Hello,

We look after the lawns of housing estates, cemeteries and hotels. We run the mowers ourselves and repair them in our own workshops. Our present machines slip on banks and hang up on rough ground, so we need a robotic lawn mower with four driven wheels and a jointed body. We would take 3,000 a year.

It has to mow banks of up to 60%, and keep all four wheels driving while one front wheel stands 60 mm higher than the other. We need at least 0.4 m/s, a cut at least 220 mm wide with the blade at 3,000 rpm, and a cutting height that the machine sets itself, from 35 to 65 mm. It should run 3.75 hours on a charge, at a mean draw of 69 W.

Our sheds take a machine up to 720 mm long, 500 mm wide and 420 mm high, at any cutting height. One person must be able to lift it, so keep it under 20 kg.

The charging docks and buried boundary wires stay. The mower backs on to two dock contacts, 172 mm above the ground and 36 mm apart, which give 29.4 V and up to 8 A.

It lives outdoors all season and gets hosed down, so IPX5 please. It will run into trees at full speed every day, and people will lean on it. The blade must stop within two seconds when someone presses stop or lifts the machine, and the mower must pass EN 50636-2-107.

This is a premium product: repairs over the years matter more to us than the price. Blade, wheels, drives and battery must come out with hand tools.

We understand that you machine, weld, cut sheet, print and assemble in house, and buy in castings, forgings, extrusions, mouldings, rubber, gears, springs, electronics and coatings.

Regards,
Head of machinery

**Design reasoning**

## What banks and trees ask

I budget 17.5 kg, or 172 N. Of this, 1.7 kg is a steel bar, the ballast, which three screws hold under the nose. Without it I estimate the centre of mass at 125 mm ahead of the rear axle and 149 mm up; with it, at (125 × 15.8 + 370 × 1.7) / 17.5 = 149 mm ahead and 147 mm up.

- **Climbing 60% (31°):** 172 × 0.514 = 88.4 N, plus 7.4 N for 5% rolling drag: 96 N.
- **One rear wheel:** 147 N presses on the bank. If one wheel takes it all, threefold for shock, that is 440 N.
- **One front wheel, going down:** with a 341 mm wheelbase the axle carries 172 × (149 × 0.857 + 147 × 0.514) / 341 = 103 N. On one wheel, threefold, that is 310 N.
- **Hitting a tree at 0.49 m/s:** ½ × 17.5 × 0.49² = 2.1 J.
- **Dock:** 29.4 V is the full charge of seven lithium cells in series, so the machine runs on 25.9 V.

## Four wheels on the ground, and no torn turf

| Choice | Taken | Rejected | Why it loses |
|---|---|---|---|
| Wheels | 304 mm fixed at the rear, 112 mm steered in front | 304 mm all round, front pair steered | Each 68 mm wide tyre sweeps a 312 mm circle; two side by side need 624 mm, and we have 500 |
| Steering | Front wheels turn 90° each way | Four fixed wheels, skid steering | Drags tyres sideways through the turf at every turn |
| Joint | Rolls about the long axis | Upright hinge that steers | Steers, but one wheel still hangs on uneven ground |
| Cutting height | Cutter slides on two rods | Raising the body at its wheels | Lifts 17.5 kg at four places; the cutter is about 2.5 kg |
| Blade drive | Motor directly above the blade | Belt from a motor alongside | Saves height we don't need, and adds a wearing part |

The blade's axis lies 200 mm ahead of the rear axle, and the swivels 141 mm ahead of the blade and 302 mm apart. A turning front unit sweeps 66 mm and clears the blade guard by about 5 mm, so the swivels can hardly come closer to the blade.

## What each axis needs and has

| Axis | Needs | Has |
|---|---|---|
| Rear wheel | 96 / 2 × 0.152 = 7.3 Nm, with no help from the front | 7.5 Nm rated, 15 peak |
| Front wheel | Its share of the thrust | 1.5 Nm, or 27 N at the tyre |
| Steering | Lower wheel, slanting down a bank at 45°: 91 / 2 + 14 = 60 N × grip of 1 × 17.5 mm mean lever = 1.05 Nm | 0.95 Nm rated after the 2:1 gears, 1.9 peak. Turns on a bank need the peak; the supplier must confirm for how long it may last, to be tested |
| Cutter lift | About 25 N plus friction and the bellows' pull | 120 N |
| Blade | Grass load, to be tested | 0.4 Nm at 3,000 rpm, 126 W |

The rear gearbox's own bearings carry the wheel, 36 mm beyond its mounting face. The supplier must confirm them for 440 N. In front, the 310 N is shared about equally by a 40 × 52 × 7 mm bearing, rated at 3.4 kN, and the gearmotor's shaft, which the supplier must confirm too.

## A joint that also passes the cables

A steel tube, 30 mm outside, turns in two plastic bushes. A 310 N shock on a front wheel acts 303 mm ahead of the rear bush, and the bush centres are 27.4 mm apart. The front bush then takes 310 × 303 / 27.4 = 3,428 N, or 3,428 / (30 × 24) = 4.8 MPa. The front frame's wall at the joint must take this shock too, which is to be tested. The same shock puts 310 × 0.291 = 90 Nm on the tub's front wall. I estimate that this wall already gives 1.4° at 13 Nm, so it is the weakest place in the load path and must be tested. At 90 Nm that makes 1.4 × 90 / 13 = 9.7°, too much for plastic, so a metal plate must carry the neck's load into the tub's floor and sides. How thick it must be, how it passes the tub's webs and how the neck's screws stay sealed has to be worked out. The 22 mm bore takes two 7 mm cables side by side. Rubber buffers end the roll at 15°, where one front wheel stands 302 × sin 15° = 78 mm above the other.

## Front wheels that report a lift

Each gearmotor sits mostly inside its wheel, on an arm on the inner side, so only one leg needs room. The arm hangs on a 20 mm spindle that sinks 6 mm when the wheel is unloaded, and a magnet on the spindle then leaves its switch. The pinion's teeth are 12.8 mm long, so 6.8 mm still mesh with the dropped gear.

## Blade, guard and bumper

The four-pointed blade has an edge on both sides of each point. A comb surrounds it, 17.4 mm beyond its tips and 3 mm below it. The motor's die-cast cup gives its heat to the air under the deck.

The two bumper springs start at 18 N together and end at 138 N after 20 mm: (18 + 138) / 2 × 0.020 = 1.6 J. The braked wheels take the rest.

## Materials and processes at 3,000 a year

This volume carries moulds and dies. Flat metal pieces stay laser-cut, which needs no tools.

| Pieces | Material | Process, and what it asks |
|---|---|---|
| Rear tub, front frame, handle, rear wheel discs, blade guard | PP-GF30 | Moulded; walls lean 1°, thick posts are cored |
| Rear shell, covers, grille, turret and cap, lid, trims, small caps and blocks | ASA, for sun | Moulded; bosses cored against sink marks |
| Deck, mudguards, bumper | PP, for knocks | Moulded |
| Bumper carrier, front hubs | PA6-GF30 | Moulded; bearing seat bored |
| Stop button; badge; steering gears | PC; ABS; acetal | Moulded; badge chromed |
| Motor mounts, neck, motor cup, swivel housings, wheel arms | Aluminium A380 | Die-cast; only seats, faces and holes machined |
| Spindles, wheel inserts; pivot tube | Stainless 303; 304 | Turned; inserts sawn from hexagon bar and broached |
| Pivot flange, stop arm, lift bridge, steering plates | Stainless 304 | Laser-cut |
| Ballast | Stainless 304, which hardly disturbs the bumper's magnets | Sawn from 60 × 25 mm flat bar and drilled |
| Battery clamp; charging contacts | Aluminium 5052; brass C260 | Laser-cut; contacts nickel-plated |
| Blade; blade hub; pinions | Stainless 420; aluminium 6061; brass C360 | Cut, hardened and ground; turned; hobbed |
| Tyres, bellows, gaiter; cup wiper | EPDM | Pressed; die-cut |
| Gaskets, battery pad; tyre rings | Foam | Die-cut; foamed |
| Bumper springs; turret panel; circuit boards | Stainless 304; ASA; FR4 | Coiled; die-cut; surface mount |

Motors, battery, display, radio, switches, bearings and seals are bought.

## Water and wiring

Tub and frame are closed boxes, except that the cutter's cup slides through the frame's floor in a rubber wiper. Their 3 mm foam gaskets are squeezed to 2 mm. Mount and joint screws enter closed inserts, flanges have O-rings, and a membrane vent evens the pressure. The battery lies low in the rear with the main board above it. One bus cable and the blade's cable pass the joint. The blade's cable has a loop for 45 mm of lift, and each front motor's lead has one for steering.

## Assembly and repair

Drives and neck go on the tub from outside. The front module is built complete and joined by the pivot, the stop arm and a circlip. Battery, boards and shell follow, then the rear wheels.

- **Rear wheel:** hub cap and one M6 screw.
- **Blade:** four screws from below.
- **Battery:** eight shell screws, then the main board, then the clamp.
- **Rear drive:** wheel and mudguard off, lead unplugged under the shell, four screws outside.
- **Front electronics:** front wheels, blade and guard come off first, because they hide some of the cover's ten screws, and the turret is unscrewed under its cap. This is the slowest repair, and the front drives need it too, since their plugs lie inside the wings.

## Check against the brief

| Target | Verdict |
|---|---|
| Climb 60% | Torque and grip to be tested. On the 17.5 kg budget it is 7.5 against 7.3 Nm. The larger pack makes 17.9 kg, which needs 7.3 × 17.9 / 17.5 = 7.5 Nm, all that the drives are rated for. The metal plate behind the joint and more ballast come on top, so the front wheels must then help |
| Mow at 60% | Straight up and down, to be tested; **missed on a slanting climb.** The front units weigh 1.21 kg each. Without the ballast the axle would carry less than that from about 49%, sooner with drag; both spindles would sink and the blade would stop. To keep them up, the centre of mass must lie over 147 × 0.6 + 2 × 1.21 × 341 / 17.5 = 135 mm ahead of the rear axle, plus 0.05 × 152 = 8 mm for rolling drag, or 143 mm. It lies at 149 mm by my estimate; the ballast costs climbing torque. Across the bank the upper front wheel carries little, so that is to be tested. On a climb slanting at 45° the front axle carries 172 × (149 × 0.857 − 147 × 0.514 × 0.707) / 341 = 37 N. The side pull on its tyres, 172 × 0.514 × 0.707 × 149 / 341 = 27 N at 156 mm below the joint, takes 27 × 156 / 302 = 14 N off the upper wheel, which keeps about 5 N and still sinks. So on steep banks the mower would have to drive straight up and down. The buyer has yet to say whether that is enough; if not, more weight over the front wheels has to be worked out |
| 60 mm between front wheels | Met, 78 mm |
| 0.4 m/s | Met: 2π × 0.152 × 31 / 60 = 0.49 m/s |
| 220 mm cut, 3,000 rpm | Width met: 230 mm. Speed to be tested: the motor is rated for 3,000 rpm at 24 V and 0.4 Nm, but a nearly empty pack gives about 21 V. Its winding must be chosen for that and for the grass load |
| 35 to 65 mm | Met, 30 to 75 mm |
| 3.75 h at 69 W | **Missed as soon as the pack ages**; when new at the limit, to be tested: 260 Wh / 69 W = 3.77 h with a full pack. Diodes in the charging path take some of the dock's 29.4 V, so it may fall short, and there is no reserve for ageing. The pack needs a fourth row of seven cells, for 260 × 4 / 3 = 347 Wh. On top of the others it would lift the clamp from 168 to about 187 mm, into the main board at 186 mm, so a new place for board and wiring has to be worked out. Its 1.3 / 3 = 0.43 kg, 78 mm behind the rear axle, brings the centre of mass to (149 × 17.5 − 78 × 0.43) / 17.93 = 144 mm, just over the 142 mm that a straight climb then needs. A cut of 65 mm, not the 45 mm drawn, lifts the cutter and asks 0.6 × 2.5 × 20 / 17.93 = 2 mm more, which leaves no margin. The metal plate, behind the centre of mass, takes more still, so the ballast must grow; by how much has to be worked out |
| 720 × 500 × 420 mm | Met: 639 × 440 × 369 mm at the highest cut |
| Under 20 kg | Not shown yet: the budget is 17.5 kg, and about 17.9 kg with the larger pack. That leaves 2.1 kg for the metal plate and more ballast, whose weights have to be worked out; to be weighed |
| Dock, boundary wire | Contact places met; 8 A is 8 / 3 = 2.7 A a cell in the pack as drawn, which its supplier must confirm; two pick-up coils fitted, range to be tested |
| IPX5 | To be tested. The weak spots are the wiper round the sliding cup, and the front gasket at the wing tips, where I estimate half of the 1 mm squeeze remains under wheel load |
| Daily bumps, leaning | **Missed until the tub's wall behind the joint has its metal plate**; then to be tested, above all at that wall |
| Blade stop in 2 s | Stop button, or a lift that hangs either front wheel: about 0.8 s estimated, to be tested. **Missed for a lift by the tail**, where the handle is: up to 33° nose down it looks like a bank. Load sensors in the rear motor mounts must stop the blade when both rear wheels lift; down a 60% bank these still carry 147 − 103 = 44 N. How mounts this stiff can tell that from no load has to be worked out |
| EN 50636-2-107 | At risk, to be tested. A lift by the tail shows only on the tilt sensor. Either front wheel alone stops the blade at any tilt: if both had to hang, a lift at one front corner on a steep climb would leave it running. On a bank the drives run on, so that the mower can finish its turn |
| Hand-tool repairs | Met; the front drives take longest, as the front cover must come off |
| Cost | Not costed |

Two more trade-offs remain. The comb's teeth may bend through most of 7.4 mm in a full-speed hit. That is all the room a 250 mm blade would leave them, so the blade measures 230 mm, which leaves 7.4 + 10 = 17.4 mm and still cuts more than 220 mm. The wheels stand 105 mm outside the cut on each side, so a strip stays along walls.

Four things are not in the model that follows: the metal plate behind the joint, the pack's fourth row, the larger ballast and the load sensors in the rear mounts. I won't release it for tooling until all four are.

design.py (build123d, millimetres) builds the pieces and their assembly, and ends with product, the parts list, where each made piece names the folder of its shop programs. Its other words: bodies: what moves as one, the first standing still; joins: how the copies of a body hold; joints: a tree, each at 0 in the pose drawn; stops: copies that meet at the end of a range; couples: gears, screws, belts and cables; rolls: how it runs on the floor; springs: their two ends; cables: drawn only; order: each copy with the way it comes from, and how far; show: about six seconds of the product at work; along: threaded on before the wire is fixed; bends: pressed aside as the other moves; yearly: how many are made in a year; spec: the ratings, loads, sizes and flows of such a product; drives: what moves each axis; tools: tool points with their payload. Part 1 of 5:

FILE: design.py
"""Articulated four-wheel-drive robotic lawn mower: x to its left, y to the rear from the rear axle, z up."""
import math
from functools import cache

from build123d import *


WALL = 3
FRAME_WALL = 3.5
DRAFT = 1  # walls that look upright lean by this
SHUT_OFF = 3.5  # edges along which the halves of a mould shut on each other lean by this
SLIM_DRAFT = 0.6  # ribs, pins and deep cores
CORNER_R, ROOT_R, RIB_R = 1.5, 1, 0.7  # inside corners of the mouldings: between walls, at the roots of rims and bosses, and in a net of ribs
GATE_POCKET = (7.5, 0.8)  # diameter and depth of the pocket under the trim that clears the stub of the rear shell's sprue
GASKET_T, GASKET_GAP = 3, 2  # closed-cell foam, squeezed by a third
FLANGE_RING, SWIVEL_RING, RING_CORD, RING_DEPTH = 48, 42, 2, 1.5  # O-rings under the flanges
PILOT = {4.2: 3.1, 3.5: 2.6, 2.9: 2.15}  # holes for thread-forming screws, at their floor
BOSS = 2.1  # a boss's diameter, in screws
CLEAR = {2.9: 3.3, 3: 3.4, 3.5: 4, 4: 4.5, 4.2: 4.7, 5: 5.5}
SEAL_T = 1  # bonded seals under the screws that pass a sealed wall
WALL_NUT = (7.5, 3, 11, 1.5, 8, 9)  # closed M5 insert: diameter and length of its knurled spigot, its flange and its barrel
WALL_NUT_HOLE = WALL_NUT[0] - 0.08  # the knurl melts into it, and the screw draws the flange against the wall
RIM_RIB = 5  # how far the ribs that keep a gasket on its land stand above the rim
CATCH_W, CATCH_T, CATCH_PLAY, BARB = 6, 1.4, 0.3, 0.6  # snap legs of the wheel caps

# Rear wheels; their own z runs outward from the middle of the tyre
AXLE_Z, WHEEL_X = 152, 186
TYRE_WALL, BEAD_R, BEAD_Z = 2.3, 123, 27
TYRE_SECTION = [(100, BEAD_Z), (128.5, BEAD_Z), (131, 32, 3.2), (145, 32, 8)]
TYRE_CROWN = (148.2, 0, 150)
FOAM_SECTION = [(BEAD_R + 0.4, 21.5), (143.6, 21.5, 2), (145.5, 0, 100)]  # the ring that lies in the tyre and carries the tread on the rim
STUDS = 36
RIM_R, RIM_SCREW_R, RIM_SCREWS, RIM_POST_Z = 128, 113, 8, 13
DISH = [(RIM_R, BEAD_Z + WALL), (104, BEAD_Z + WALL, 3.5), (96, 24, 8), (88, 4, 9), (24, 12)]
HEX_AF, HEX_PLAY, INSERT_AF, INSERT_Z, INSERT_GROOVE = 12, 0.2, 22, (-19, 7), (21, -8, -4)
HUB_CAP_D, HUB_CAP_SEAT, HUB_CAP_Z = 46, 40, (7, 15)
HUB_CATCH, HUB_CATCH_TURN = (17.5, 4), 22.5  # radius of the legs and level of their ledge; they lie between the ribs
MUDGUARD_R, MUDGUARD_X, MUDGUARD_ANGLES = 161, (146, 214), (-31, 82)
MUDGUARD_SCREWS = [(-11, 39), (11, 39)]  # across and above the axle
MUDGUARD_STAY = (45, 63)  # edges, above the axle, of the stay that runs behind the wheel from the arm to the tail
MUDGUARD_RIBS = [(-4.5, -14), (2.5, 2.5)]  # foot and head, across the axle, of the arm's ribs on the wheel's side
MUDGUARD_CREST = [(88, 157), (100, 152), (124, 152), (133, MUDGUARD_X[0] + WALL)]  # radius and x of the ribs' crests, which follow the wheel's dish

# Rear drum
DRUM_R, DRUM_X, DRUM_FRONT, DRUM_REAR = 145.5, 138, -50, 159
DRUM_HALF = [(36, DRUM_FRONT, 20), (98, -63, 40), (DRUM_X, -63, 8), (DRUM_X, 124, 8), (100, 145, 120), (62, DRUM_REAR, 40)]
DRUM_WRAP, TAIL_SLOPE = 40, 12  # the crown's angle each side of the top, and the tail's fall
TUB_Z = (100, 196)
SHELL_Z = TUB_Z[1] + GASKET_GAP
SHELL_SCREWS = [(120, -44, 258), (119, 42, 258), (120, 106, 228), (75, 136, 228)]  # x, y and the level of the joint
BAY_X, BAY_Z, BAY_Y = 66.5, 277, (24, 101)
DISPLAY, DISPLAY_SLOPE = (106, 68, 5), 21  # 4.3 inch touchscreen
STOP_Y, STOP_D, STOP_SEAT_Z, STOP_TOP, STOP_TRAVEL = -14, 40, 289, 301, 3
ISLAND_R, ISLAND_CROWN = 29.5, 141.5
RAIN_PINS = [(-3, -41), (3, -41)]
DIMPLE, DIMPLE_PITCH = (1.2, 0.4), 3
SWITCH_AT, SWITCH_TRAVEL = (-48, 6), 2.5  # the main switch under the lid
HINGE_X, HINGE_Y, HINGE_R, HINGE_PIN, KNUCKLE_W, HINGE_HALF = 48.25, -44, 3.5, 2.5, 19.5, 17.75
HINGE_Z = AXLE_Z + math.sqrt((DRUM_R - 0.5) ** 2 - HINGE_Y**2)
HINGE_SCREWS = [(-10, -30), (10, -30)]
LID_OPEN = 97
TRIM_PLAN = [(67, -55), (77, -57), (77, 112.5, 20), (30, 123.5), (30, 116.5), (67, 107.5, 14)]
TRIM_STUDS = [(72, -49), (72, 15), (72, 76), (50, 115.5)]
SHELL_GATE = (TRIM_STUDS[0][0], 0)  # under the left trim
HANDLE_X, HANDLE_Y, HANDLE_Z, HANDLE_BOW, HANDLE_GAP = 63, (143, 162), (222, 248), 7.5, 2
GRIP_X, GRIP_Y, GRIP_Z, GRIP_ROOF = 46, 132, (202.5, 234), 245.2  # the room for four fingers under the handle's bar
DRAIN_HALF, DRAIN_Z = [(7.5, 98), (5, 152)], (247.2, 245.2)  # from the foot of the display bay to the handle's recess
HANDLE_SCREWS = [(-55, 149.6), (55, 149.6)]
CONTACT_X, CONTACT_Z, CONTACT, CONTACT_BLOCK = 18, 172, (32, 24, 1.5), (78, 32, 7)
CONTACT_SLEEVE, CONTACT_RING = (6, 10), (5.5, 1.5)  # the sleeve carries the current and the clamping force; its O-ring
BATTERY, BATTERY_Y = (150, 72, 62), 78  # 7s3p pack of 18650 cells
CLAMP_X, CLAMP, PAD_T = 88, (192, 36, 2), 4
CLAMP_Z = TUB_Z[0] + WALL + BATTERY[2] + 3
REAR_BOARD_Z, FRONT_DRIVE_Z, FRONT_BOARD_Z, BOARD_T = 186, 182, 188, 1.6  # boards and their places
MAIN_BOARD, MAIN_HOLES, MAIN_FUSE = (188, 72), (CLAMP_X, 30), (-71, -2)
MAIN_PLUGS = {"battery": (-83, -10), "thermistor": (-89, 15), "switch": (-72, 30), "charger": (-2, 24), "stop": (72, 30), "rain": (88, 14), "display": (88, 1),
              "blade": (-48, -27), "front bus": (48, -27), "rear bus": (71, -27)}
DRIVE_BOARD, DRIVE_HOLES, DRIVE_NOTCH, FRONT_DRIVE_Y = (144, 76), (64, 32), (36, 16), -289
DRIVE_PLUGS = {"left bus": (30, -28), "right bus": (-30, -28), "left motor": (64, 8), "right motor": (-64, 8)}
FRONT_BOARD, FRONT_HOLES, FRONT_BOARD_Y = (140, 52), [(47, -13), (28, 20)], -355
FRONT_PLUGS = {"bus": (-46, 16), "lift": (-11, 21), "blade enable": (-1, 21), "radio": (10, 21), "home": (44, 21), "left bump": (8, -21), "right bump": (-8, -21), "left drop": (52, -21), "right drop": (-52, -21),
               **{f"{word} {what}": (sign * 65, y) for word, sign in (("left", 1), ("right", -1)) for what, y in (("steering", 14), ("angle", 0), ("coil", -11))}}
VENT_AT = (-98, -30)
BULKHEAD_X, BULKHEAD_Y, BULKHEAD_Z = 43.5, 39.7, 176  # two webs take the neck's moment back to a cross wall
OUTER_WEB_Z = 170  # the cross wall goes on through a post and a screw tower to the side wall

# Rear gearmotors and their mounts; z runs outward from the tub's wall
GEARBOX_D, GEARBOX_L, REAR_MOTOR_L, GEARBOX_Z, GEARBOX_PILOT, GEARBOX_SCREW_R, AXLE_D = 42, 52, 52, 12, 24, 18, 15
MOUNT_T, MOUNT_HOLES, MOUNT_END, MOUNT_BOSS = 5, (27, 22), 16, 8.5
MOTOR_LEAD_Z = AXLE_Z + 14  # the lead leaves the motor's tail along its axis, and so passes the wall's hole

# Body joint, which rolls about y
NECK_Z, NECK_D, NECK_Y, NECK_HOLES, NECK_FLANGE = 156, 48, (-77.8, -26.4), 22, 59
PIVOT_D, PIVOT_BORE, PIVOT_Y, PIVOT_FLATS, PIVOT_FLANGE_T = 30, 22, (-96, -15.6), 25, 6
PIVOT_TAIL, PIVOT_LEAD = 28, (15, 2)  # the tail with its flats and groove passes the O-ring freely; angle and crest radius of the lead-in behind it (ISO 3601-2)
PIVOT_BUSH = (PIVOT_D, 34, 26, 42, 2)  # bore, outside, length, flange, its thickness
PIVOT_SINK = 11.2  # for ISO 10642 M5
PIVOT_CORD, PIVOT_WALL = 2.5, 5.6  # the O-ring between the bushes, and the frame's wall at the foot of the flange
ROLL, STOP_ARM, BUFFER_X, BUFFER, BUFFER_STUD = 15, (35, 6, 3), 31, (20, 10), 8
STOP_ARM_Y = NECK_Y[1] + PIVOT_BUSH[4] + 0.2
BUFFER_Z = NECK_Z - STOP_ARM[0] * math.sin(math.radians(ROLL)) - STOP_ARM[1] * math.cos(math.radians(ROLL)) - BUFFER[1]

# Front frame and its covers
SPINE_X, FRAME_REAR, NOSE_Y = 77.5, -86, -405
WING = [(194, -372, 38), (194, -306, 33), (SPINE_X, -303, 72), (SPINE_X, FRAME_REAR, 24)]
COVER_HALF = [(46, -414.5, 14), (67, -395, 22), *WING]
FRAME_HALF = [(56, NOSE_Y, 6), (63, -395.7, 6), *WING]
FRAME_Z, SUMP_Z, SUMP_X, SUMP_Y = (144, 188), 122, 42, -128
COVER_Z, COVER_TOP, PLINTH_Z, SPINE_TOP = FRAME_Z[1] + GASKET_GAP, 241.5, 243, 264.5
COVER_SCREWS = [(82, -368, 208), (94, -302, 216), (60, -215, 218), (58, -104, 218)]
TIP_SCREW_R, TIP_TURN, TIP_Z = 30, -30, (169, 208)  # a long screw beside each steering gear holds the wing's tip on the gasket: its place about the swivel, its seat and the joint
TIP_WELL, TIP_GUIDE = 7.5, (8.4, 2.9, 2.2)  # the well for its head; diameter, flat and slit of the guide above it
GRILLE_X, GRILLE_LAP, LOUVRES = 168, 5, 4
FASCIA = (10, 0.5)  # height and step of the band round the cover's top, which stands back and not out
SPINE_HALF = [(57.5, -376, 44), (53, -98, 18)]
SPINE_SCREWS = [(40, -272), (30, -355)]
BADGE_Y, BADGE_Z, BADGE_TILT = -323, 263, 6.5
BADGE_HALF = [(0, -31, 150), (39, -27.5, 11), (28, 23, 15), (0, 29, 50)]
BELLOWS_HALF, BELLOWS_FOLDS, BELLOWS_DEPTH, BELLOWS_WALL = [(49, -255, 48.5), (49, -102, 18)], 7, 6, 1.2
TURRET_HALF, TURRET_Z, TURRET_RIM, TURRET_TILT, TURRET_TOP = [(59.5, -271, 19), (59.5, -95, 19)], 293, 317, 2.6, 339
TURRET_Y = -183
TURRET_FLOOR = TURRET_Z + 10  # the bellows reaches up behind the skirt, and is long enough for the whole lift
CAP_FOOT, CAP_CROWN = [(50, -256, 17), (50, -104, 17)], [(42, -238, 20), (42, -121, 19)]
CAP_SCREWS = [(30, -222), (33, -137)]  # under the panel
RADIO, RADIO_Y, RADIO_HOLES = (40, 44, 12), -208, 17

# Bumper
BUMPER_FRONT, BUMPER_R, BUMPER_DEPTH, BUMPER_X, BUMPER_Z, LIP_Z = -470, 660, 26, 180, (152, 197), 119
BUMPER_SCREWS, BUMPER_TRAVEL = (62, 150), 20  # the springs take up 1.6 of the 2 J at full speed, the braked wheels the rest
STEM_Z, STEM_X, STEM_D, STEM_BORE, STEM_Y = 170, 14, 19.4, 15, -439  # two hollow stems slide in a blind niche of the nose
NICHE, NICHE_Y = (73, 20), -360
GAITER, GAITER_WALL, LUG_Y, LUG_Z = (86, 34), 1.2, -395, 161
RETURN_AT, RETURN_SLEEVE, RETURN_SLOT = (177, -390), (6, 8), 7  # each end slides on a sleeve, so a hit on one corner swings the bar about the other
RETURN_W, RETURN_Z = 13, (153.2, 184)
SPRING_D, SPRING_WIRE, SPRING_L, SPRING_FREE, SPRING_COILS = 14.5, 1.6, 45, 48, 9  # 3 N/mm each
MAGNET_X, MAGNET_Y, HALL_Y = 30, -388.5, -384  # each magnet runs past a linear sensor behind the niche's wall; the one that goes further is on the side that was hit

# Deck and cutting unit, drawn at a cut of 45
BLADE_Y, BLADE_D, BLADE_T, CUT, CUT_RANGE = -200, 230, 2, 45, (30, 75)
DECK_Z, SKIRT_Z, DOME_R, DOME_Z = 157, 78, 133, 191
DECK_HALF = [(60, -321, 30), (181, -297, 6), (195, -283, 10), (203.5, -219, 290), (195, -161, 6), (143, -152, 14), (112, -100, 90), (72, -88, 10)]
DOME_RINGS = [(131, 6.4), (122, 6.4), (113.5, 6), (105.5, 5.6), (98, 5.2), (91, 4.8), (84.5, 4.4)]
DOME_STEP = 5
WING_CENTRE, WING_PITCH = (-88, -219), 7.8
WING_ROWS = [(279.5, -11, 13), (272.5, -12.4, 12), (265.5, -13.9, 11), (258.5, -15.3, 10), (251.5, -16.8, 9)]  # radius, first angle, holes
ARCHES = [(-255, 24), (-221, 24), (-190, 18)]
DECK_SCREWS = [(58, -140), (56, -238), (30, -300)]
BALLAST, BALLAST_Y, BALLAST_SCREWS = (148, 60, 25), -370, [(66, -374), (-66, -374), (0, -348)]  # a bar under the nose, which keeps the front wheels down on a climb
GUARD_R, GUARD_Z, GUARD_RIM, CUP_R, CUP_Z, WELL_R = 135, 88, 80, 33, 203, 35.3
CUP_FLOOR, CUP_SEAL_Z, GUARD_SEAT, GUARD_SCREW_R = (78, 82), 73, 68, 28
GUARD_RIB_Z, GUARD_RING_R, GUARD_RIBS, GUARD_TEETH = 63, 112, 20, 40
GUARD_GAP = (9.4, 12.8)  # between two teeth, at their roots and their tips
GUARD_ROOT_R = 1.2  # at the roots of ribs and braces
BLADE_MOTOR, BLADE_SHAFT, BLADE_MOTOR_SCREW_R = (57, 85), AXLE_D, 19  # pilot, shaft and seal as on the rear drives
HUB_D, HUB_PILOT, HUB_SCREW_R, HUB_L, HUB_FLANGE_T, HUB_NECK, HUB_SET_Z = 44, 22, 17, 24, 7, 26, 15
ROD_X, ROD_Y, ROD_D, ROD_Z, BRIDGE_T, LIFT_Y = 27, -140, 10, (130, 250), 3, -135
SOCKET_Z = (ROD_Z[0] - 4, ROD_Z[0] + 20)  # the frame's sockets for the rods
GUIDE_BUSH = (ROD_D, 12, 10, 18, 1)
SLEEVE_Z = (SOCKET_Z[1] + CUT - CUT_RANGE[0] + GUIDE_BUSH[4], ROD_Z[1] + CUT - CUT_RANGE[1] - GUIDE_BUSH[4])
PILLARS = [(0, -239), (-30, -177), (30, -177)]
LIFT_S, LIFT_L, LIFT_P, LIFT_HOLE, LIFT_DEEP, LIFT_PILOT, LIFT_PH, LIFT_FRONT, LIFT_REAR, LIFT_CH = 42.3, 34, 31, 3, 4.5, 22, 2, 8, 9, 4.5  # NEMA 17
LIFT_D, LIFT_SL, LIFT_LEAD, LIFT_NUT, LIFT_NT, LIFT_NB, LIFT_NL, LIFT_NP, LIFT_NH = 8, 100, 2, 22, 3.5, 10.2, 15, 16, 3.5  # its Tr8 x 2 screw and nut
HOME_AT = (-47, -162)

# Front wheel units; the wheel's own z runs outward from the swivel axis, and its y up
SWIVEL_X, SWIVEL_Y, FRONT_R, STEER = 151, -341, 56, 90
FRONT_TYRE_Z, FRONT_HUB_R, FRONT_BLOCKS = 35, 44, 16
FRONT_STRETCH, FRONT_CATCH = 1.2, (36.5, 26)  # of the tyre on its hub; radius of the cap's legs and level of their ledge
LEG_Z, ARM_TOP, ARM_END, ARM_SEAT_Z = (-60, -39.5), (59, 66), 24, (-37, -30)
HUB_MOTOR, HUB_SHAFT, HUB_MOTOR_SCREW_R, HUB_SHAFT_END = (32, 75), 8, 12.5, 40
HUB_FLOAT, BEARING_FLOAT = 0.1, 1  # the washer seats on the shaft's end, and the bearing's inner ring slides on the arm
ARM_COVER_SCREWS, ARM_HOLE = [(0, 30), (-8, 50)], (2.5, 48, -49)  # diameter, height and place of the breather in the leg
ARM_DRAIN = (5, -54)  # diameter and place of the drain in the leg's foot
SPINDLE_Z, SPINDLE_D, SPINDLE_BORE, SPINDLE_FLANGE, SPINDLE_SCREW_R, SPINDLE_FLAT = (FRONT_R + ARM_TOP[1], 215), 20, 13, 39, 15.6, 9  # the bore passes the motor's plug
SWIVEL_R, SWIVEL_Z, SWIVEL_SCREW_R, SWIVEL_MOUTH, SWIVEL_TUBE = 35.5, (125, 176), 29, 131, 31
SWIVEL_BUSH, SWIVEL_SLEEVE, SWIVEL_SEAL = (SPINDLE_D, 23, 16.5, 30, 1.5), 15, (26, 4)
DROP = 6  # off the ground each front wheel sinks until its gear lies on the housing, and its magnet leaves the lift switch
MODULE, GEAR_TEETH, PINION_TEETH, GEAR_Z, GEAR_W = 1.25, 40, 20, SWIVEL_Z[1] + DROP, 8
PINION_HUB, PINION_SET_Z = (14, -6.6, -4.8), -2.3  # diameter and ends of its hub, which keeps the teeth over the motor's screws, and the level of the set screw
PINION_X = -MODULE * (GEAR_TEETH + PINION_TEETH) / 2
STEER_PLATE_Z, STEER_PLATE_T, STEER_POSTS, READER_X = 173, 2, [(-51, -23), (-51, 23)], 31
STEER_HOLES = [(PINION_X + x, y) for x in (-25, 8) for y in (-9, 9)]  # of the 46 x 32 worm gearbox
READER_POST, DROP_POST, DROP_TURN, DROP_MAGNET = 16, 30, 135, (30, 3)  # standoffs of the angle reader and the lift switch, and the ring magnet
READER_T, RIM_SPARE = 4, 1  # the angle ring's rim covers the reader over the whole drop, with this to spare at each end
COIL_AT, COIL, COIL_FOOT, COIL_TURN = (120, -370), (10, 22), (10, 11.5, 2.5), 205  # its foot: reach, height and thickness
HUB_LEAD, HUB_PLUG, LEAD_GROOVE = 4, (11, 36), (5.2, 4.5)  # the lead is laid into the arm's open groove before the spindle is screwed on

FORWARD = Plane.XZ  # x stays, y is the height, z points ahead
SIDEWAYS = Plane.YZ  # x is the product's y, y the height, z points to the left


def polar(r, angle):
    return r * math.cos(math.radians(angle)), r * math.sin(math.radians(angle))


def ring_of(r, count, start=0):
    return [polar(r, start + 360 * k / count) for k in range(count)]


def slope(angle):
    return math.tan(math.radians(angle))


def paired(points):
    """Each point and its twin on the other side."""
    return [(side * p[0], *p[1:]) for p in points for side in (1, -1)]


def corners_of(half_sizes, y=0):
    return [(i * half_sizes[0], y + j * half_sizes[1]) for i in (1, -1) for j in (1, -1)]


def both(half):
    """A whole outline from the corners of its left half."""
    return [*half, *[(-c[0], *c[1:]) for c in reversed(half) if c[0]]]


def oblong(x0, x1, y0, y1, r=0):
    return [(x1, y0, r), (x1, y1, r), (x0, y1, r), (x0, y0, r)]


def outline(corners, inset=0, z=0):
    """A closed wire through corners (x, y) or (x, y, radius), its sides moved in by inset."""
    points = [Vector(c[0], c[1], z) for c in corners]
    hand = math.copysign(1, sum(a.cross(b).Z for a, b in zip(points, points[1:] + points[:1])))
    turns = []
    for k, (corner, point) in enumerate(zip(corners, points)):
        a, b = (point - points[k - 1]).normalized(), (points[(k + 1) % len(points)] - point).normalized()
        point += Vector(-a.Y - b.Y, a.X + b.X) * (hand * inset / (1 + a.dot(b)))
        angle = math.atan2(a.cross(b).Z, a.dot(b))
        if len(corner) < 3 or not corner[2]:
            turns.append([point])
            continue
        r = max(corner[2] - inset * hand * math.copysign(1, angle), 0.4)
        reach = r * math.tan(abs(angle) / 2)
        turns.append([point - a * reach, point + (b - a).normalized() * r * (1 / math.cos(angle / 2) - 1), point + b * reach])
    edges = []
    for turn, following in zip(turns, turns[1:] + turns[:1]):
        if len(turn) == 3:
            edges.append(Edge.make_three_point_arc(*turn))
        edges.append(Edge.make_line(turn[-1], following[0]))
    return Wire(edges)


def prism(corners, z0, z1, draft=0, inset=0, at=Plane.XY):
    """The outline raised from z0 to z1, narrowing by the draft as it goes."""
    if draft and all(len(c) > 2 and c[2] for c in corners):
        return at * Solid.make_loft([outline(corners, inset, z0), outline(corners, inset + abs(z1 - z0) * slope(draft), z1)], ruled=True)
    solid = Solid.extrude(Face(outline(corners, inset, z0)), (0, 0, z1 - z0))
    if draft:
        solid = solid.draft([f for f in solid.faces() if abs(f.normal_at().Z) < 0.5], Plane((0, 0, z0), z_dir=(0, 0, z1 - z0)), draft)
    return at * solid


def across(corners, inset=0, half=260):
    """A side profile (y, z) drawn across the machine."""
    return prism(corners, -half, half, inset=inset, at=SIDEWAYS)


def spun(corners, inset=0, angle=360):
    """A section (r, z) turned about z."""
    return Solid.revolve(Plane.XZ * Face(outline(corners, inset)), angle, Axis.Z)


def peg(d, xy, root, tip, draft=0, at=Plane.XY):
    """A round boss or hole of diameter d at its tip, which widens by the draft toward its root."""
    base, length = Plane((xy[0], xy[1], root), x_dir=(1, 0, 0), z_dir=(0, 0, tip - root)), abs(tip - root)
    return at * (Solid.make_cone(d / 2 + length * slope(draft), d / 2, length, base) if draft else Solid.make_cylinder(d / 2, length, base))


def rib(a, b, root, tip, t=1.8, at=Plane.XY):
    """A straight rib from a to b, t thick at its tip."""
    length, grow = math.dist(a, b), abs(tip - root) * slope(SLIM_DRAFT)
    blade = prism(oblong(0, length, -t / 2, t / 2), root, tip, SLIM_DRAFT, -grow)
    return at * (Pos(*a) * Rot(Z=math.degrees(math.atan2(b[1] - a[1], b[0] - a[0]))) * blade)


def rooted(d, xy, floor, tip, draft=SLIM_DRAFT, r=ROOT_R):
    """A boss of diameter d at its tip, whose root is rounded into a flat floor."""
    foot, under = d / 2 + abs(tip - floor) * slope(draft), floor - math.copysign(0.5, tip - floor)
    return Pos(*xy) * spun([(0, under), (foot + r + 0.1, under), (foot + r + 0.1, floor), (foot, floor, r), (d / 2, tip), (0, tip)])


def boss(screw, xy, root, tip, at=Plane.XY):
    return peg(BOSS * screw, xy, root, tip, SLIM_DRAFT, at)


def pilot(screw, xy, mouth, floor, at=Plane.XY):
    return peg(PILOT[screw], xy, mouth, floor, 0.5, at)


def hexagon(af):
    return ring_of(af / math.sqrt(3), 6)


def flatted(d, flat, z0, z1):
    """A round with one flat, at that distance from the axis on +x."""
    return peg(d, (0, 0), z0, z1) & prism(oblong(-d, flat, -d, d), z0, z1)


def two_flats(d, flat, z0, z1):
    return peg(d, (0, 0), z0, z1) & prism(oblong(-flat, flat, -d, d), z0, z1)


def catches(r, ledge, root):
    """Two springy legs on the y axis, whose barbs hook outward under a ledge; a ramp lets them go when the cap is prised."""
    back, tip = r + CATCH_T, r + CATCH_T + CATCH_PLAY + BARB
    leg = [(r, root + 0.6), (back, root + 0.6), (back, ledge - 0.05), (tip, ledge - 0.55), (tip, ledge - 0.8), (back - 0.2, ledge - 3), (r + 0.15, ledge - 3)]
    return [Rot(Z=turn) * prism(leg, -CATCH_W / 2, CATCH_W / 2, at=SIDEWAYS) for turn in (0, 180)]


def catch_windows(r, ledge, top, draft=0):
    return [Rot(Z=turn) * prism(oblong(-CATCH_W / 2 - 0.5, CATCH_W / 2 + 0.5, r - BARB - 0.5, r + CATCH_T + CATCH_PLAY), ledge, top, draft) for turn in (0, 180)]


def ring_groove(bore, face, way):
    """For an O-ring of that bore, sunk from a face along way."""
    r, floor = bore / 2, face + way * RING_DEPTH
    return spun([(r - 0.1, face), (r + 2.9, face), (r + 2.8, floor), (r, floor)])


def rim_edges(solid, way=1):
    """The edges round the faces that look up, or down."""
    tops = [f for f in solid.faces() if way * f.normal_at().Z > 0.5]
    return [e for e in ShapeList(e for f in tops for e in f.edges()) if sum(e in f.edges() for f in tops) == 1]


def inside_corners(solid, where=lambda middle: True):
    """The edges in which two faces meet in a sharp inside corner, chosen by where their middle lies."""
    sides, corners = {}, []
    for face in solid.faces():
        for edge in face.edges():
            sides.setdefault(edge, []).append(face)
    for edge, faces in sides.items():
        if len(faces) == 2 and where(edge @ 0.5):
            a, b = (face.normal_at(edge @ 0.5) for face in faces)
            corners += [edge] * (a.cross(b).dot(edge % 0.5) < -0.3)
    return corners


def standing(solid, plan, floor, reach):
    """A wall or block with its root rounded into a flat floor, of which it brings the plan and reach more."""
    whole = solid + prism(plan, floor - 1, floor, inset=-reach)
    return whole.fillet(RIB_R, inside_corners(whole))


def tower(d, xy, floor, top, root=0):
    """The body of a post on a floor whose underside lies at that level; root: the floor's thickness, if the post is rounded into it."""
    return rooted(d, xy, floor + root, top) if root else Pos(*xy) * Rot(Z=-90) * peg(d, (0, 0), floor + 1, top, SLIM_DRAFT)


def pillar_parts(screw, xy, floor, top, root=0):
    """A hollow post that stands on a floor and takes a screw from above: its solids, its core from below and its pilot hole."""
    neck = top - 2.6 * screw
    return [tower(11.5, xy, floor, neck, root), rooted(BOSS * screw, xy, neck, top)], peg(7, xy, floor - 1, neck - WALL, SLIM_DRAFT), pilot(screw, xy, top, neck - 0.5)


def well_parts(xy, floor, top, root=0):
    """A hollow tower up which a screw reaches the cover's boss, with a socket that locates the boss."""
    return [tower(15.5, xy, floor, top + 2, root)], peg(10.5, xy, floor - 1, top - WALL, SLIM_DRAFT), [peg(9.4, xy, top + 2, top, 5), peg(CLEAR[4.2], xy, top, top - WALL - 1)]


def rim_ribs(plan, near, floor, rim, top, land):
    """Ribs on the inside of a wall, beside these places and their twins, that rise past its rim and keep the gasket on the land."""
    edge, ribs = outline(plan), []
    for xy in paired(near):
        foot = edge.closest_points(Vector(*xy))[0]
        a, b, c, d = (tuple(foot + (Vector(*xy) - foot).normalized() * (land + k))[:2] for k in (-1.4, 1.4, 0.2, 3.4))
        ribs += [rib(a, b, floor, rim - 0.5, 2.4), rib(c, d, floor, top, 1.6)]
    return ribs


# ---- Rear drum
DRUM_PLAN = both(DRUM_HALF)
WRAP_Z = AXLE_Z + DRUM_R / math.cos(math.radians(DRUM_WRAP))
TAIL_START = (100, WRAP_Z - 100 * slope(DRUM_WRAP))
DRUM_SIDE = [(-120, 120), (220, 120), (220, TAIL_START[1] - 120 * slope(TAIL_SLOPE)), (*TAIL_START, 20), (0, WRAP_Z, DRUM_R), (-120, WRAP_Z - 120 * slope(DRUM_WRAP))]
BAY_SIDE = [(-120, BAY_Z), (BAY_Y[0], BAY_Z), (BAY_Y[1] + 9, BAY_Z - (BAY_Y[1] + 9 - BAY_Y[0]) * slope(DISPLAY_SLOPE)), (BAY_Y[1] + 9, 330), (-120, 330)]
ISLAND_PLAN = [(ISLAND_R, -80), (ISLAND_R, STOP_Y + ISLAND_R, ISLAND_R - 0.5), (-ISLAND_R, STOP_Y + ISLAND_R, ISLAND_R - 0.5), (-ISLAND_R, -80)]
DISPLAY_AT = Pos(0, sum(BAY_Y) / 2, BAY_Z - (BAY_Y[1] - BAY_Y[0]) / 2 * slope(DISPLAY_SLOPE)) * Rot(X=-DISPLAY_SLOPE)
HINGE_SCREW_PLACES = paired([(HINGE_X + x, y) for x, y in HINGE_SCREWS])
TUB_POSTS = [*[(3.5, xy, REAR_BOARD_Z) for xy in corners_of(MAIN_HOLES, BATTERY_Y) + corners_of(DRIVE_HOLES)], *[(4.2, xy, CLAMP_Z) for xy in paired([(CLAMP_X, BATTERY_Y)])]]
BUFFERS = paired([(BUFFER_X, STOP_ARM_Y + STOP_ARM[2] / 2)])
RECESS_WALL = 2.4  # thinner than the skin that it meets, so that the skin doesn't sink
RECESS_PLAN = both([(0, HANDLE_Y[0] + HANDLE_BOW - HANDLE_GAP, 300), (HANDLE_X + 1, HANDLE_Y[0] - HANDLE_GAP, 4), (HANDLE_X + 1, 190, 4)])


def drum_height(y):
    return AXLE_Z + math.sqrt(DRUM_R**2 - y**2) if y < 90 else TAIL_START[1] - (y - TAIL_START[0]) * slope(TAIL_SLOPE)


@cache
def drum_skin():
    """The layer on the drum from which lid and trims are cut."""
    return across(DRUM_SIDE, -WALL, 100) - across(DRUM_SIDE, 0, 110) - prism(oblong(-120, 120, -130, 230), 100, 235)


def drain(grow=0.0):
    (_, front), (_, rear) = DRAIN_HALF
    side = [(front - 10, DRAIN_Z[0] + 0.4), (rear, DRAIN_Z[1]), (rear + 10, DRAIN_Z[1]), (rear + 10, 275), (front - 10, 275)]
    return prism(both(DRAIN_HALF), 240, 270, -3, -grow) & across(side, -grow, 30)


@cache
def grip_room(grow=0.0):
    """The pocket under the handle; its floor falls like the tail, so that it drains."""
    floor = [(y, GRIP_Z[0] + (DRUM_REAR - y) * slope(TAIL_SLOPE + 1)) for y in (115, 200)]
    roof = [(y, 275 if grow else GRIP_ROOF + (y - GRIP_Y) * slope(SLIM_DRAFT)) for y in (200, 115)]
    room = prism(both([(GRIP_X, GRIP_Y, 6), (GRIP_X + 1, 198, 1)]), 262, 185, DRAFT, -0.5 - grow) & across(floor + roof, -grow, 70)
    return room if grow else room - prism(oblong(-9.5, 9.5, DRAIN_Z[1] - WALL, 280), -115, -205, SLIM_DRAFT, at=FORWARD)


def dimples():
    """The pattern on the stop button's island."""
    rings = [polar(r, 180 * k / 24) for r in (23.5, 26.5) for k in range(25)]
    grid = [(DIMPLE_PITCH * (i + 0.5), -DIMPLE_PITCH * j) for i in range(-9, 9) for j in range(1, 11)]
    places = [(x, STOP_Y + y) for x, y in rings + grid if math.hypot(x, y) > STOP_D / 2 + 3 and all(math.dist((x, STOP_Y + y), pin) > 3.2 for pin in RAIN_PINS)]
    return [peg(DIMPLE[0], (x, y), level + 1, level - DIMPLE[1], 10) for x, y in places for level in [AXLE_Z + math.sqrt(ISLAND_CROWN**2 - y**2)]]


@cache
def shell_form(inset):
    """The rear shell's outside, or with inset its room."""
    with BuildPart() as form:
        add(prism(DRUM_PLAN, SHELL_Z, 310, DRAFT, inset))
        add(across(DRUM_SIDE, inset), mode=Mode.INTERSECT)
        fillet(rim_edges(form.part), max(4 - inset, 2))
        bay = prism(oblong(-BAY_X, BAY_X, -100, BAY_Y[1], 8), 240, 320, -DRAFT, 0.6 - inset) & across(BAY_SIDE, -inset)
        island = prism(ISLAND_PLAN, 260, 310, DRAFT, inset - 0.3) & peg(2 * (ISLAND_CROWN - inset), (0, AXLE_Z), -40, 40, at=SIDEWAYS)
        add(bay.fillet(CORNER_R + inset, rim_edges(bay, -1)) - island, mode=Mode.SUBTRACT)
        well = peg(STOP_D + 2 + 2 * inset, (0, STOP_Y), 310, STOP_SEAT_Z - inset, 2)
        add(well if inset else well.fillet(RIB_R, well.edges().group_by(Axis.Z)[0]), mode=Mode.SUBTRACT)
        add([prism(RECESS_PLAN, HANDLE_Z[0] - inset, 270, -DRAFT, -RECESS_WALL * inset / WALL), grip_room(inset), drain(inset)], mode=Mode.SUBTRACT)
    return form.part


TAIL_CORNERS = [
    lambda p: abs(p.X) < GRIP_X + 0.5 and p.Y > GRIP_Y - 1 and GRIP_Z[1] < p.Z < GRIP_ROOF + 1,  # roof of the finger pocket
    lambda p: abs(p.X) < DRAIN_HALF[0][0] + 1 and BAY_Y[1] < p.Y < GRIP_Y - WALL - 1 and p.Z > DRAIN_Z[1],  # floor of the drain
    lambda p: GRIP_X < abs(p.X) < HANDLE_X + 2 and p.Y > GRIP_Y and abs(p.Z - HANDLE_Z[0]) < 0.01,  # on the handle's ledges
    lambda p: abs(p.X) < HANDLE_X + 6 and p.Y > BAY_Y[1] - 1 and p.Z < DRAIN_Z[0] + 7 and (abs(p.X) > DRAIN_HALF[0][0] + 1 or p.Z < DRAIN_Z[1] - 1),  # behind pocket, drain and ledges
]


def make_rear_shell():
    screws = paired(SHELL_SCREWS)
    with BuildPart() as shell:
        add(shell_form(0))
        add(shell_form(WALL), mode=Mode.SUBTRACT)
        fillet(inside_corners(shell.part, lambda p: abs(p.X) > BAY_X and p.Z > BAY_Z + 10), ROOT_R)  # under the crown, round the bay
        fillet(inside_corners(shell.part, lambda p: abs(p.X) < GRIP_X + 0.5 and (p.Z < GRIP_Z[0] + 7 or abs(p.Z - BAY_Z) < 0.01)), ROOT_R)  # floor of the finger pocket, foot of the island
        fillet(inside_corners(shell.part, lambda p: abs(p.X) < 1 and p.Y < STOP_Y - STOP_D / 2 - WALL - 4), ROOT_R)  # inside the island
        fillet(inside_corners(shell.part, lambda p: 15 < abs(p.X) < ISLAND_R and p.Z > STOP_SEAT_Z - WALL), RIB_R)
        for corner in TAIL_CORNERS:
            fillet(inside_corners(shell.part, corner), RIB_R)
        add([prism(oblong(x - HINGE_HALF, x + HINGE_HALF, -70, HINGE_Y + 5), BAY_Z, BAY_Z + 2, -3, -0.25) for x in (HINGE_X, -HINGE_X)], mode=Mode.SUBTRACT)  # the hinge blocks stand clear of the radii
        add([boss(4.2, (x, y), 300, z) & across(DRUM_SIDE, WALL / 2) for x, y, z in screws])
        fillet(inside_corners(shell.part, lambda p: any(math.dist((p.X, p.Y), screw[:2]) < 6 for screw in screws)), ROOT_R)
        add([rooted(BOSS * 2.9, xy, BAY_Z - WALL, BAY_Z - 10) for xy in HINGE_SCREW_PLACES])
        add([pilot(4.2, (x, y), z, z + 15) for x, y, z in screws], mode=Mode.SUBTRACT)
        add([peg(2.7, (x, y), z + 14, drum_height(y), 0.5) & across(DRUM_SIDE, WALL - 0.3) for x, y, z in screws], mode=Mode.SUBTRACT)
        add([pilot(2.9, xy, BAY_Z, BAY_Z - 8) for xy in HINGE_SCREW_PLACES], mode=Mode.SUBTRACT)
        add([peg(3.6, xy, 310, drum_height(xy[1]) - 8, 0.5) for xy in paired(TRIM_STUDS)], mode=Mode.SUBTRACT)
        add([peg(3.1, xy, 300, 270) for xy in RAIN_PINS], mode=Mode.SUBTRACT)
        add([peg(CLEAR[4.2], xy, HANDLE_Z[0] + 1, HANDLE_Z[0] - 5) for xy in HANDLE_SCREWS], mode=Mode.SUBTRACT)
        add([peg(16.3, xy, z + 1, z - 5) for xy, z in (((0, STOP_Y), STOP_SEAT_Z), (SWITCH_AT, BAY_Z))], mode=Mode.SUBTRACT)  # for the 16 mm switches
        add(prism(oblong(-14, 14, 56, 64, 2), 250, 280, -DRAFT), mode=Mode.SUBTRACT)  # for the display's cable
        add(dimples(), mode=Mode.SUBTRACT, clean=False)
    return shell.part


@cache
def tub_form(inset):
    with BuildPart() as form:
        add(prism(DRUM_PLAN, TUB_Z[1], TUB_Z[0] + inset, DRAFT, inset))
        fillet(form.edges().group_by(Axis.Z)[0], 7 - inset)
    return form.part


def tub_inside(z):
    """How far the tub's inner face lies inside its plan at that height."""
    return WALL + (TUB_Z[1] - z) * slope(DRAFT) + 0.04


def tub_towers():
    floor = TUB_Z[0]
    seats = [([peg(11.5, xy, floor + 1, BUFFER_Z, SLIM_DRAFT)], peg(7, xy, floor - 1, BUFFER_Z - BUFFER_STUD - 4, SLIM_DRAFT), peg(6, xy, BUFFER_Z, BUFFER_Z - BUFFER_STUD - 1.5)) for xy in BUFFERS]
    return [pillar_parts(d, xy, floor, top) for d, xy, top in TUB_POSTS] + seats, [well_parts((x, y), floor, z) for x, y, z in paired(SHELL_SCREWS)]


def make_rear_tub():
    floor, top = TUB_Z[0] + WALL, TUB_Z[1]
    posts, wells = tub_towers()
    cradle = oblong(-BATTERY[0] / 2, BATTERY[0] / 2, BATTERY_Y - BATTERY[1] / 2, BATTERY_Y + BATTERY[1] / 2, 3)
    within = tub_form(WALL / 2) + prism(DRUM_PLAN, top, top + 10)
    with BuildPart() as tub:
        add(tub_form(0))
        add(tub_form(WALL), mode=Mode.SUBTRACT)
        outer = [(BULKHEAD_X, DRIVE_HOLES[1]), DRIVE_HOLES, SHELL_SCREWS[1][:2], (DRUM_X, SHELL_SCREWS[1][1])]
        runs = [((BULKHEAD_X, DRUM_FRONT - 4), (BULKHEAD_X, BULKHEAD_Y + 0.9), BULKHEAD_Z), *[(a, b, OUTER_WEB_Z) for a, b in zip(outer, outer[1:])]]
        webs = [rib(*ends, floor - 1, z) for a, b, z in runs for ends in zip(paired([a]), paired([b]))] + [rib(*paired([(BULKHEAD_X, BULKHEAD_Y)]), floor - 1, BULKHEAD_Z)]
        webs += [rib((x, -62), (x, 34.5), floor - 1, floor + 14, 2) for x in (-78, 78)] + [rib((-DRUM_X, y), (DRUM_X, y), floor - 1, floor + 10, 2) for y in (-10, 14)]
        add([web & within for web in webs])
        add([rib((x - i, y - j), (x + i, y + j), floor - 1, BUFFER_Z, 2) for x, y in BUFFERS for i, j in (polar(BUFFER[0] / 2, 45), polar(BUFFER[0] / 2, 135))])
        add([solids[0] for solids, _, _ in posts + wells])
        fillet(inside_corners(tub.part), RIB_R)
        seats = [prism(oblong(side * (DRUM_X - 5), side * DRUM_X, -36, 36), AXLE_Z - 32, top) for side in (1, -1)]  # flat seats for the mounts, the neck and the contacts
        seats += [prism(oblong(-32, 32, DRUM_FRONT, DRUM_FRONT + 5), NECK_Z - 31, top), prism(oblong(-41, 41, DRUM_REAR - 5, DRUM_REAR), CONTACT_Z - 18, top)]
        add([seat - tub_form(WALL / 2) for seat in seats])
        add(standing(prism(cradle, floor - 1, floor + 18, DRAFT, -2.8) - prism(cradle, floor - 2, floor + 19, -DRAFT, -0.3), cradle, floor, 4))
        add([solid for solids, _, _ in posts for solid in solids[1:]])
        add([blade & within for blade in rim_ribs(DRUM_PLAN, [(70, -50), (105, -55), (130, 74), (98, 136)], floor - 1, top, top + RIM_RIB, WALL + 0.5)])
        add(prism(oblong(-4, 4, MOTOR_LEAD_Z - 4, top, 3), -50, 50, at=SIDEWAYS) & prism(oblong(-60, 60, -3.6, 3.6), 150, top, -3), mode=Mode.SUBTRACT)  # notches for the motors' leads
        add([core for _, core, _ in posts + wells], mode=Mode.SUBTRACT)
        add([hole for _, _, hole in posts] + [socket for _, _, (socket, _) in wells], mode=Mode.SUBTRACT)
        add([hole for _, _, (_, hole) in wells], mode=Mode.SUBTRACT)
        for side in (1, -1):
            ends = side * (DRUM_X + 1), side * (DRUM_X - 6)
            add([peg(GEARBOX_D + 1, (0, AXLE_Z), *ends, DRAFT, SIDEWAYS), *[peg(WALL_NUT_HOLE, xy, *ends, at=SIDEWAYS) for xy in corners_of(MOUNT_HOLES, AXLE_Z)]], mode=Mode.SUBTRACT)
        ends = 1 - DRUM_FRONT, -6 - DRUM_FRONT
        add([peg(43, (0, NECK_Z), *ends, DRAFT, FORWARD), *[peg(WALL_NUT_HOLE, xy, *ends, at=FORWARD) for xy in corners_of((NECK_HOLES, NECK_HOLES), NECK_Z)]], mode=Mode.SUBTRACT)
        add([peg(CONTACT_SLEEVE[0] + 0.2, xy, -DRUM_REAR - 1, 6 - DRUM_REAR, DRAFT, FORWARD) for xy in paired([(CONTACT_X, CONTACT_Z)])], mode=Mode.SUBTRACT)
        add(peg(12.3, VENT_AT, floor - 4, floor + 1), mode=Mode.SUBTRACT)
    return tub.part


def make_rear_gasket():
    with BuildPart() as gasket:
        add(prism(DRUM_PLAN, 0, GASKET_T))
        add(prism(DRUM_PLAN, 0, GASKET_T, inset=WALL + 0.5), mode=Mode.SUBTRACT)
    return gasket.part

def make_lid():
    near, far, edge, bow = HINGE_X - KNUCKLE_W / 2, HINGE_X + KNUCKLE_W / 2, HINGE_Y + 5.7, ISLAND_R + 1.5
    half = [(bow, STOP_Y + bow, bow - 0.5), (bow, edge), (near, edge), (near, HINGE_Y), (far, HINGE_Y), (far, edge), (66.2, edge), (66.2, 106.3, 13.5), (29.2, 115.3), (29.2, 124, 3), (18, 131, 8)]
    with BuildPart() as lid:
        add(drum_skin())
        add(prism(both(half), 245, 305, SLIM_DRAFT, -0.3), mode=Mode.INTERSECT)
        add([peg(2 * HINGE_R - 0.2, (HINGE_Y, HINGE_Z), side * (near + 0.4), side * (far - 0.4), at=SIDEWAYS) for side in (1, -1)])
        add(peg(HINGE_PIN + 0.25, (HINGE_Y, HINGE_Z), -70, 70, at=SIDEWAYS), mode=Mode.SUBTRACT)
        add([rib((x, 119), (x, 127), drum_height(127) + 2, drum_height(127) + 5.5, 1.4) for x in range(-15, 16, 5)])  # finger grip
    return lid.part


def make_hinge_block():
    """About the middle of its knuckle, on the floor of the bay."""
    gap = KNUCKLE_W / 2 + 0.4
    plan = both([(HINGE_HALF, -54, 2), (HINGE_HALF, HINGE_Y + 4.6), (gap, HINGE_Y + 4.6), (gap, HINGE_Y - 4.6)])
    hollow = both([(HINGE_HALF - 2, -52), (HINGE_HALF - 2, HINGE_Y + 2.6), (gap + 2, HINGE_Y + 2.6), (gap + 2, HINGE_Y - 6.6)])
    round_off = prism(oblong(HINGE_Y + 1, HINGE_Y + 9, HINGE_Z, HINGE_Z + 9), -20, 20, at=SIDEWAYS) - peg(9.4, (HINGE_Y, HINGE_Z - 0.5), -20, 20, at=SIDEWAYS)
    with BuildPart() as block:
        add(prism(plan, BAY_Z, 300, SLIM_DRAFT))
        add(across(DRUM_SIDE, -WALL, 20), mode=Mode.INTERSECT)
        add(round_off, mode=Mode.SUBTRACT)
        add(prism(oblong(-16, 16, HINGE_Y - 5.5, -25, 2), BAY_Z, BAY_Z + 2.5, DRAFT))
        add(prism(hollow, BAY_Z - 1, HINGE_Z - 3.5, SLIM_DRAFT, -0.1), mode=Mode.SUBTRACT)
        add(peg(HINGE_PIN - 0.05, (HINGE_Y, HINGE_Z), -20, 20, at=SIDEWAYS), mode=Mode.SUBTRACT)
        add([peg(CLEAR[2.9], xy, BAY_Z, BAY_Z + 3) for xy in HINGE_SCREWS], mode=Mode.SUBTRACT)
    return block.part


def make_trim_left():
    crown = drum_height(SHELL_GATE[1])
    with BuildPart() as trim:
        add(drum_skin())
        add(prism(TRIM_PLAN, 245, 305, SLIM_DRAFT, -0.3), mode=Mode.INTERSECT)
        add([peg(3.5, xy, drum_height(xy[1]) + 1.5, drum_height(xy[1]) - 4.5, 0.5) for xy in TRIM_STUDS])
        add([peg(4.4, xy, drum_height(xy[1]) + 1.5, drum_height(xy[1]) + 6, 8) & across(DRUM_SIDE, -WALL - 0.7) for xy in TRIM_STUDS])  # stud heads
        add(peg(GATE_POCKET[0], SHELL_GATE, crown - 0.5, crown + GATE_POCKET[1], 5), mode=Mode.SUBTRACT)
    return trim.part


def make_trim_right():
    with BuildPart() as trim:
        add(make_trim_left())
        mirror(about=Plane.YZ, mode=Mode.REPLACE)
    return trim.part


def make_stop_button():
    """Its top at z = 0."""
    r = STOP_D / 2
    with BuildPart() as button:
        add(spun([(0, 0), (r - 0.2, 0, 3), (r, -8), (r - 2, -8), (r - 2.2, -2.2, 1), (5.8, -2.2), (5.7, -6), (4.08, -6), (4.08, -2.2), (0, -2.2)]))
    return button.part


HANDLE_PLAN = both([(0, HANDLE_Y[0] + HANDLE_BOW, 300), (HANDLE_X, HANDLE_Y[0], 3), (HANDLE_X, HANDLE_Y[1] - 4, 4), (30, HANDLE_Y[1], 150)])


def handle_arch():
    return prism(oblong(-GRIP_X, GRIP_X, HANDLE_Z[0] - 10, GRIP_Z[1], 6), -170, -135, at=FORWARD) & prism(oblong(-GRIP_X, GRIP_X, 135, 170), HANDLE_Z[0], HANDLE_Z[1], SHUT_OFF)


def make_tail_handle():
    """A bar on two feet, which stand on the shell's ledges."""
    low, high = HANDLE_Z
    within = prism(HANDLE_PLAN, low, high, DRAFT, 1)
    with BuildPart() as handle:
        add(prism(HANDLE_PLAN, low, high, DRAFT))
        fillet(handle.edges().group_by(Axis.Z)[-1], 2.4)
        add(prism(HANDLE_PLAN, low, high - 2.5, DRAFT, 2.2), mode=Mode.SUBTRACT)
        fillet(inside_corners(handle.part), ROOT_R)
        ribs = [rib((x, HANDLE_Y[0]), (x, HANDLE_Y[1]), high - 1, low, t) for x, t in [*[(x, 1.2) for x in range(-36, 37, 12)], *paired([(GRIP_X + 1.6, 2)])]]
        add([blade & within for blade in ribs])
        fillet(inside_corners(handle.part), RIB_R)
        add([boss(4.2, xy, high - 1, low) for xy in HANDLE_SCREWS] + [rib((x, y), (x, HANDLE_Y[1]), high - 1, low, 1.6) & within for x, y in HANDLE_SCREWS])
        add([rib((x, 153), (x, 158.5), high - 1, high + 0.5, 0.9) for x in (-4.5, -1.5, 1.5, 4.5)])  # grip marks
        add([handle_arch(), *[pilot(4.2, xy, low, high - 2.5) for xy in HANDLE_SCREWS]], mode=Mode.SUBTRACT)
    return handle.part


CONTACT_BACK = -tub_inside(CONTACT_Z) - 0.04
CONTACT_FACE, CONTACT_SEAT = CONTACT_BACK + CONTACT_SLEEVE[1], 1.15


def make_contact_block():
    """z points away from the tub's rear wall."""
    w, h, t = CONTACT_BLOCK
    plan, places = oblong(-w / 2, w / 2, -h / 2, h / 2, 4), paired([(CONTACT_X, 0)])
    with BuildPart() as block:
        add(prism(plan, 0, t, 3))
        add(prism(plan, 0, t - 3, 3, 2.2), mode=Mode.SUBTRACT)
        add([peg(12.5, xy, t - 1, 0, DRAFT) for xy in places])
        add([prism(oblong(x - CONTACT[0] / 2, x + CONTACT[0] / 2, -CONTACT[1] / 2, CONTACT[1] / 2, 2), CONTACT_FACE, t, inset=-0.2) for x, _ in places], mode=Mode.SUBTRACT)
        add([peg(CONTACT_SLEEVE[0] + 0.2, xy, 0, t, SLIM_DRAFT) for xy in places] + [peg(9.8, xy, 0, CONTACT_SEAT) for xy in places], mode=Mode.SUBTRACT)
    return block.part


def make_charging_contact():
    with BuildPart() as contact:
        with BuildSketch():
            RectangleRounded(*CONTACT[:2], 2)
            Circle(CLEAR[4] / 2, mode=Mode.SUBTRACT)
        extrude(amount=CONTACT[2])
    return contact.part


def make_battery_clamp():
    with BuildPart() as clamp:
        with BuildSketch():
            RectangleRounded(*CLAMP[:2], 8)
            with Locations(*paired([(CLAMP_X, 0)])):
                Circle(CLEAR[4.2] / 2, mode=Mode.SUBTRACT)
        extrude(amount=CLAMP[2])
    return clamp.part


def make_battery_pad():
    with BuildPart() as pad:
        with BuildSketch():
            RectangleRounded(BATTERY[0] - 10, CLAMP[1] - 4, 4)
        extrude(amount=PAD_T)
    return pad.part


def board(size, holes, notch=None):
    with BuildPart() as plate:
        with BuildSketch():
            RectangleRounded(*size, 3)
            if notch:  # for the harness
                with Locations((0, size[1] / 2)):
                    RectangleRounded(notch[0], 2 * notch[1], 4, mode=Mode.SUBTRACT)
            with Locations(*holes):
                Circle(CLEAR[3.5] / 2, mode=Mode.SUBTRACT)
        extrude(amount=BOARD_T)
    return plate.part


def make_main_board():
    with BuildPart() as plate:
        add(board(MAIN_BOARD, corners_of(MAIN_HOLES)))
        add(peg(2.4, MAIN_FUSE, 0, BOARD_T), mode=Mode.SUBTRACT)  # for the peg of the fuse holder
    return plate.part


def make_drive_board():
    return board(DRIVE_BOARD, corners_of(DRIVE_HOLES), DRIVE_NOTCH)


def make_front_board():
    return board(FRONT_BOARD, paired(FRONT_HOLES))


# ---- Rear wheels
TYRE = [*TYRE_SECTION, TYRE_CROWN, *[(c[0], -c[1], *c[2:]) for c in reversed(TYRE_SECTION)]]


def knob(w, h, height, dent, lean=14):
    """A tread block along z with its top at z = 0, and a dent in its top."""
    block = prism(oblong(-w / 2, w / 2, -h / 2, h / 2), 0, -height, -lean)
    return block - prism(dent, 0.1, -0.9, 20) if dent else block


def tread(block, r, z, tilt, angle):
    """A block on the tyre, with its x along the axle."""
    return Rot(Z=angle) * Pos(r, 0, z) * Rot(Y=90 - tilt) * block


def all_round(pitch, count):
    """A whole tyre from one pitch of its tread."""
    return pitch.fuse(*[Rot(Z=360 * k / count) * pitch for k in range(1, count)], glue=True)


def rim_keys(play=0.0):
    return [Rot(Z=22.5 + 45 * k) * prism(oblong(BEAD_R - 2, BEAD_R + 2, -5, 5), -BEAD_Z - 1, 5 - BEAD_Z, DRAFT, -play) for k in range(8)]


def rear_tread():
    """One pitch of the tyre, solid to its axis."""
    step = 360 / STUDS
    with BuildPart() as pitch:
        add(spun([(0, BEAD_Z), *TYRE[1:-1], (0, -BEAD_Z)], angle=step))
        add(tread(knob(7.5, 7.5, 6, oblong(-2, 2, -2, 2)), AXLE_Z, 0, 0, step / 4))
        for side in (1, -1):
            add([tread(knob(6, 6.5, 6, oblong(-side * 4.5, side, -1.4, 1.4)), 151, side * 15, side * 6, 3 * step / 4),
                 tread(knob(6, 6.5, 7, None), 147.8, side * 28, side * 30, step / 4), *[tread(knob(6, 5, 4, None), 137, side * 33.8, side * 86, k * step / 4) for k in (1, 3)]])
    return pitch.part


FLANGE_Z = BEAD_Z - TYRE_WALL
RIM_SCREW_PLACES = ring_of(RIM_SCREW_R, RIM_SCREWS)


def tyre_room():
    """The inner bead is stretched on to its rim; the outer flange follows the dish."""
    middle = spun([(0, 40), (105.4, 40), (105.4, BEAD_Z), (100, 22.8), (101.4, 21), (106.2, FLANGE_Z), (BEAD_R - 0.3, FLANGE_Z), (BEAD_R - 0.3, -40), (0, -40)])
    return middle + (spun(TYRE, TYRE_WALL) - peg(2 * BEAD_R - 2, (0, 0), -40, 40))


@cache
def make_rear_tyre():
    with BuildPart() as tyre:
        add(all_round(rear_tread() - Rot(Z=180) * tyre_room(), STUDS))
        add(rim_keys(0.3) + [peg(8, xy, FLANGE_Z - 1, BEAD_Z + 1) for xy in RIM_SCREW_PLACES], mode=Mode.SUBTRACT)
    return tyre.part


def make_tyre_foam():
    with BuildPart() as foam:
        add(spun([*FOAM_SECTION, *[(c[0], -c[1], *c[2:]) for c in reversed(FOAM_SECTION[:-1])], (BEAD_R, 0)]))
    return foam.part


@cache
def dish_form(inset):
    return spun([(0, -60), (RIM_R + 20, -60), (RIM_R + 20, DISH[0][1]), *DISH[1:], (0, DISH[-1][1])], inset) + peg(20, (0, 0), -50, DISH[-1][1] - inset)


def insert_form():
    """A hexagon with a groove, by which the disc holds it."""
    groove, z0, z1 = INSERT_GROOVE
    return prism(hexagon(INSERT_AF), *INSERT_Z) - spun(oblong(groove / 2, INSERT_AF, z0, z1))


def make_outer_disc():
    (low, high), places = INSERT_Z, RIM_SCREW_PLACES
    with BuildPart() as disc:
        add(dish_form(0) & peg(2 * RIM_R - 0.6, (0, 0), -5, 31, 0.5))
        add(dish_form(WALL), mode=Mode.SUBTRACT)
        add(spun([(0, low), (15.6, low), (16, high - 3), (23, high - 3), (23.2, 11), (0, 11)]))  # hub
        add([rib(polar(14, a), polar(90, a), 14, -5, 2) & dish_form(WALL / 2) for a in range(0, 360, 45)])
        add([boss(3.5, xy, BEAD_Z + 1, RIM_POST_Z) for xy in places])
        add([peg(3.5, xy, BEAD_Z + 2, BEAD_Z + WALL + 0.8, 30) for xy in places])  # nubs over the screws
        add([pilot(3.5, xy, RIM_POST_Z, BEAD_Z) for xy in places], mode=Mode.SUBTRACT)
        add(peg(HUB_CAP_SEAT, (0, 0), 14, DISH[-1][1] - 0.6, 45), mode=Mode.SUBTRACT)  # lead-in, which clears the radius under the cap's rim
        add([peg(HUB_CAP_SEAT, (0, 0), 14, high), insert_form(), *[Rot(Z=HUB_CATCH_TURN) * window for window in catch_windows(*HUB_CATCH, high)]], mode=Mode.SUBTRACT)
    return disc.part


INNER_DISH = [(0, 60), (RIM_R + 20, 60), (RIM_R + 20, -BEAD_Z - WALL), (102, -BEAD_Z - WALL, 4), (94, -12, 6), (0, -12)]
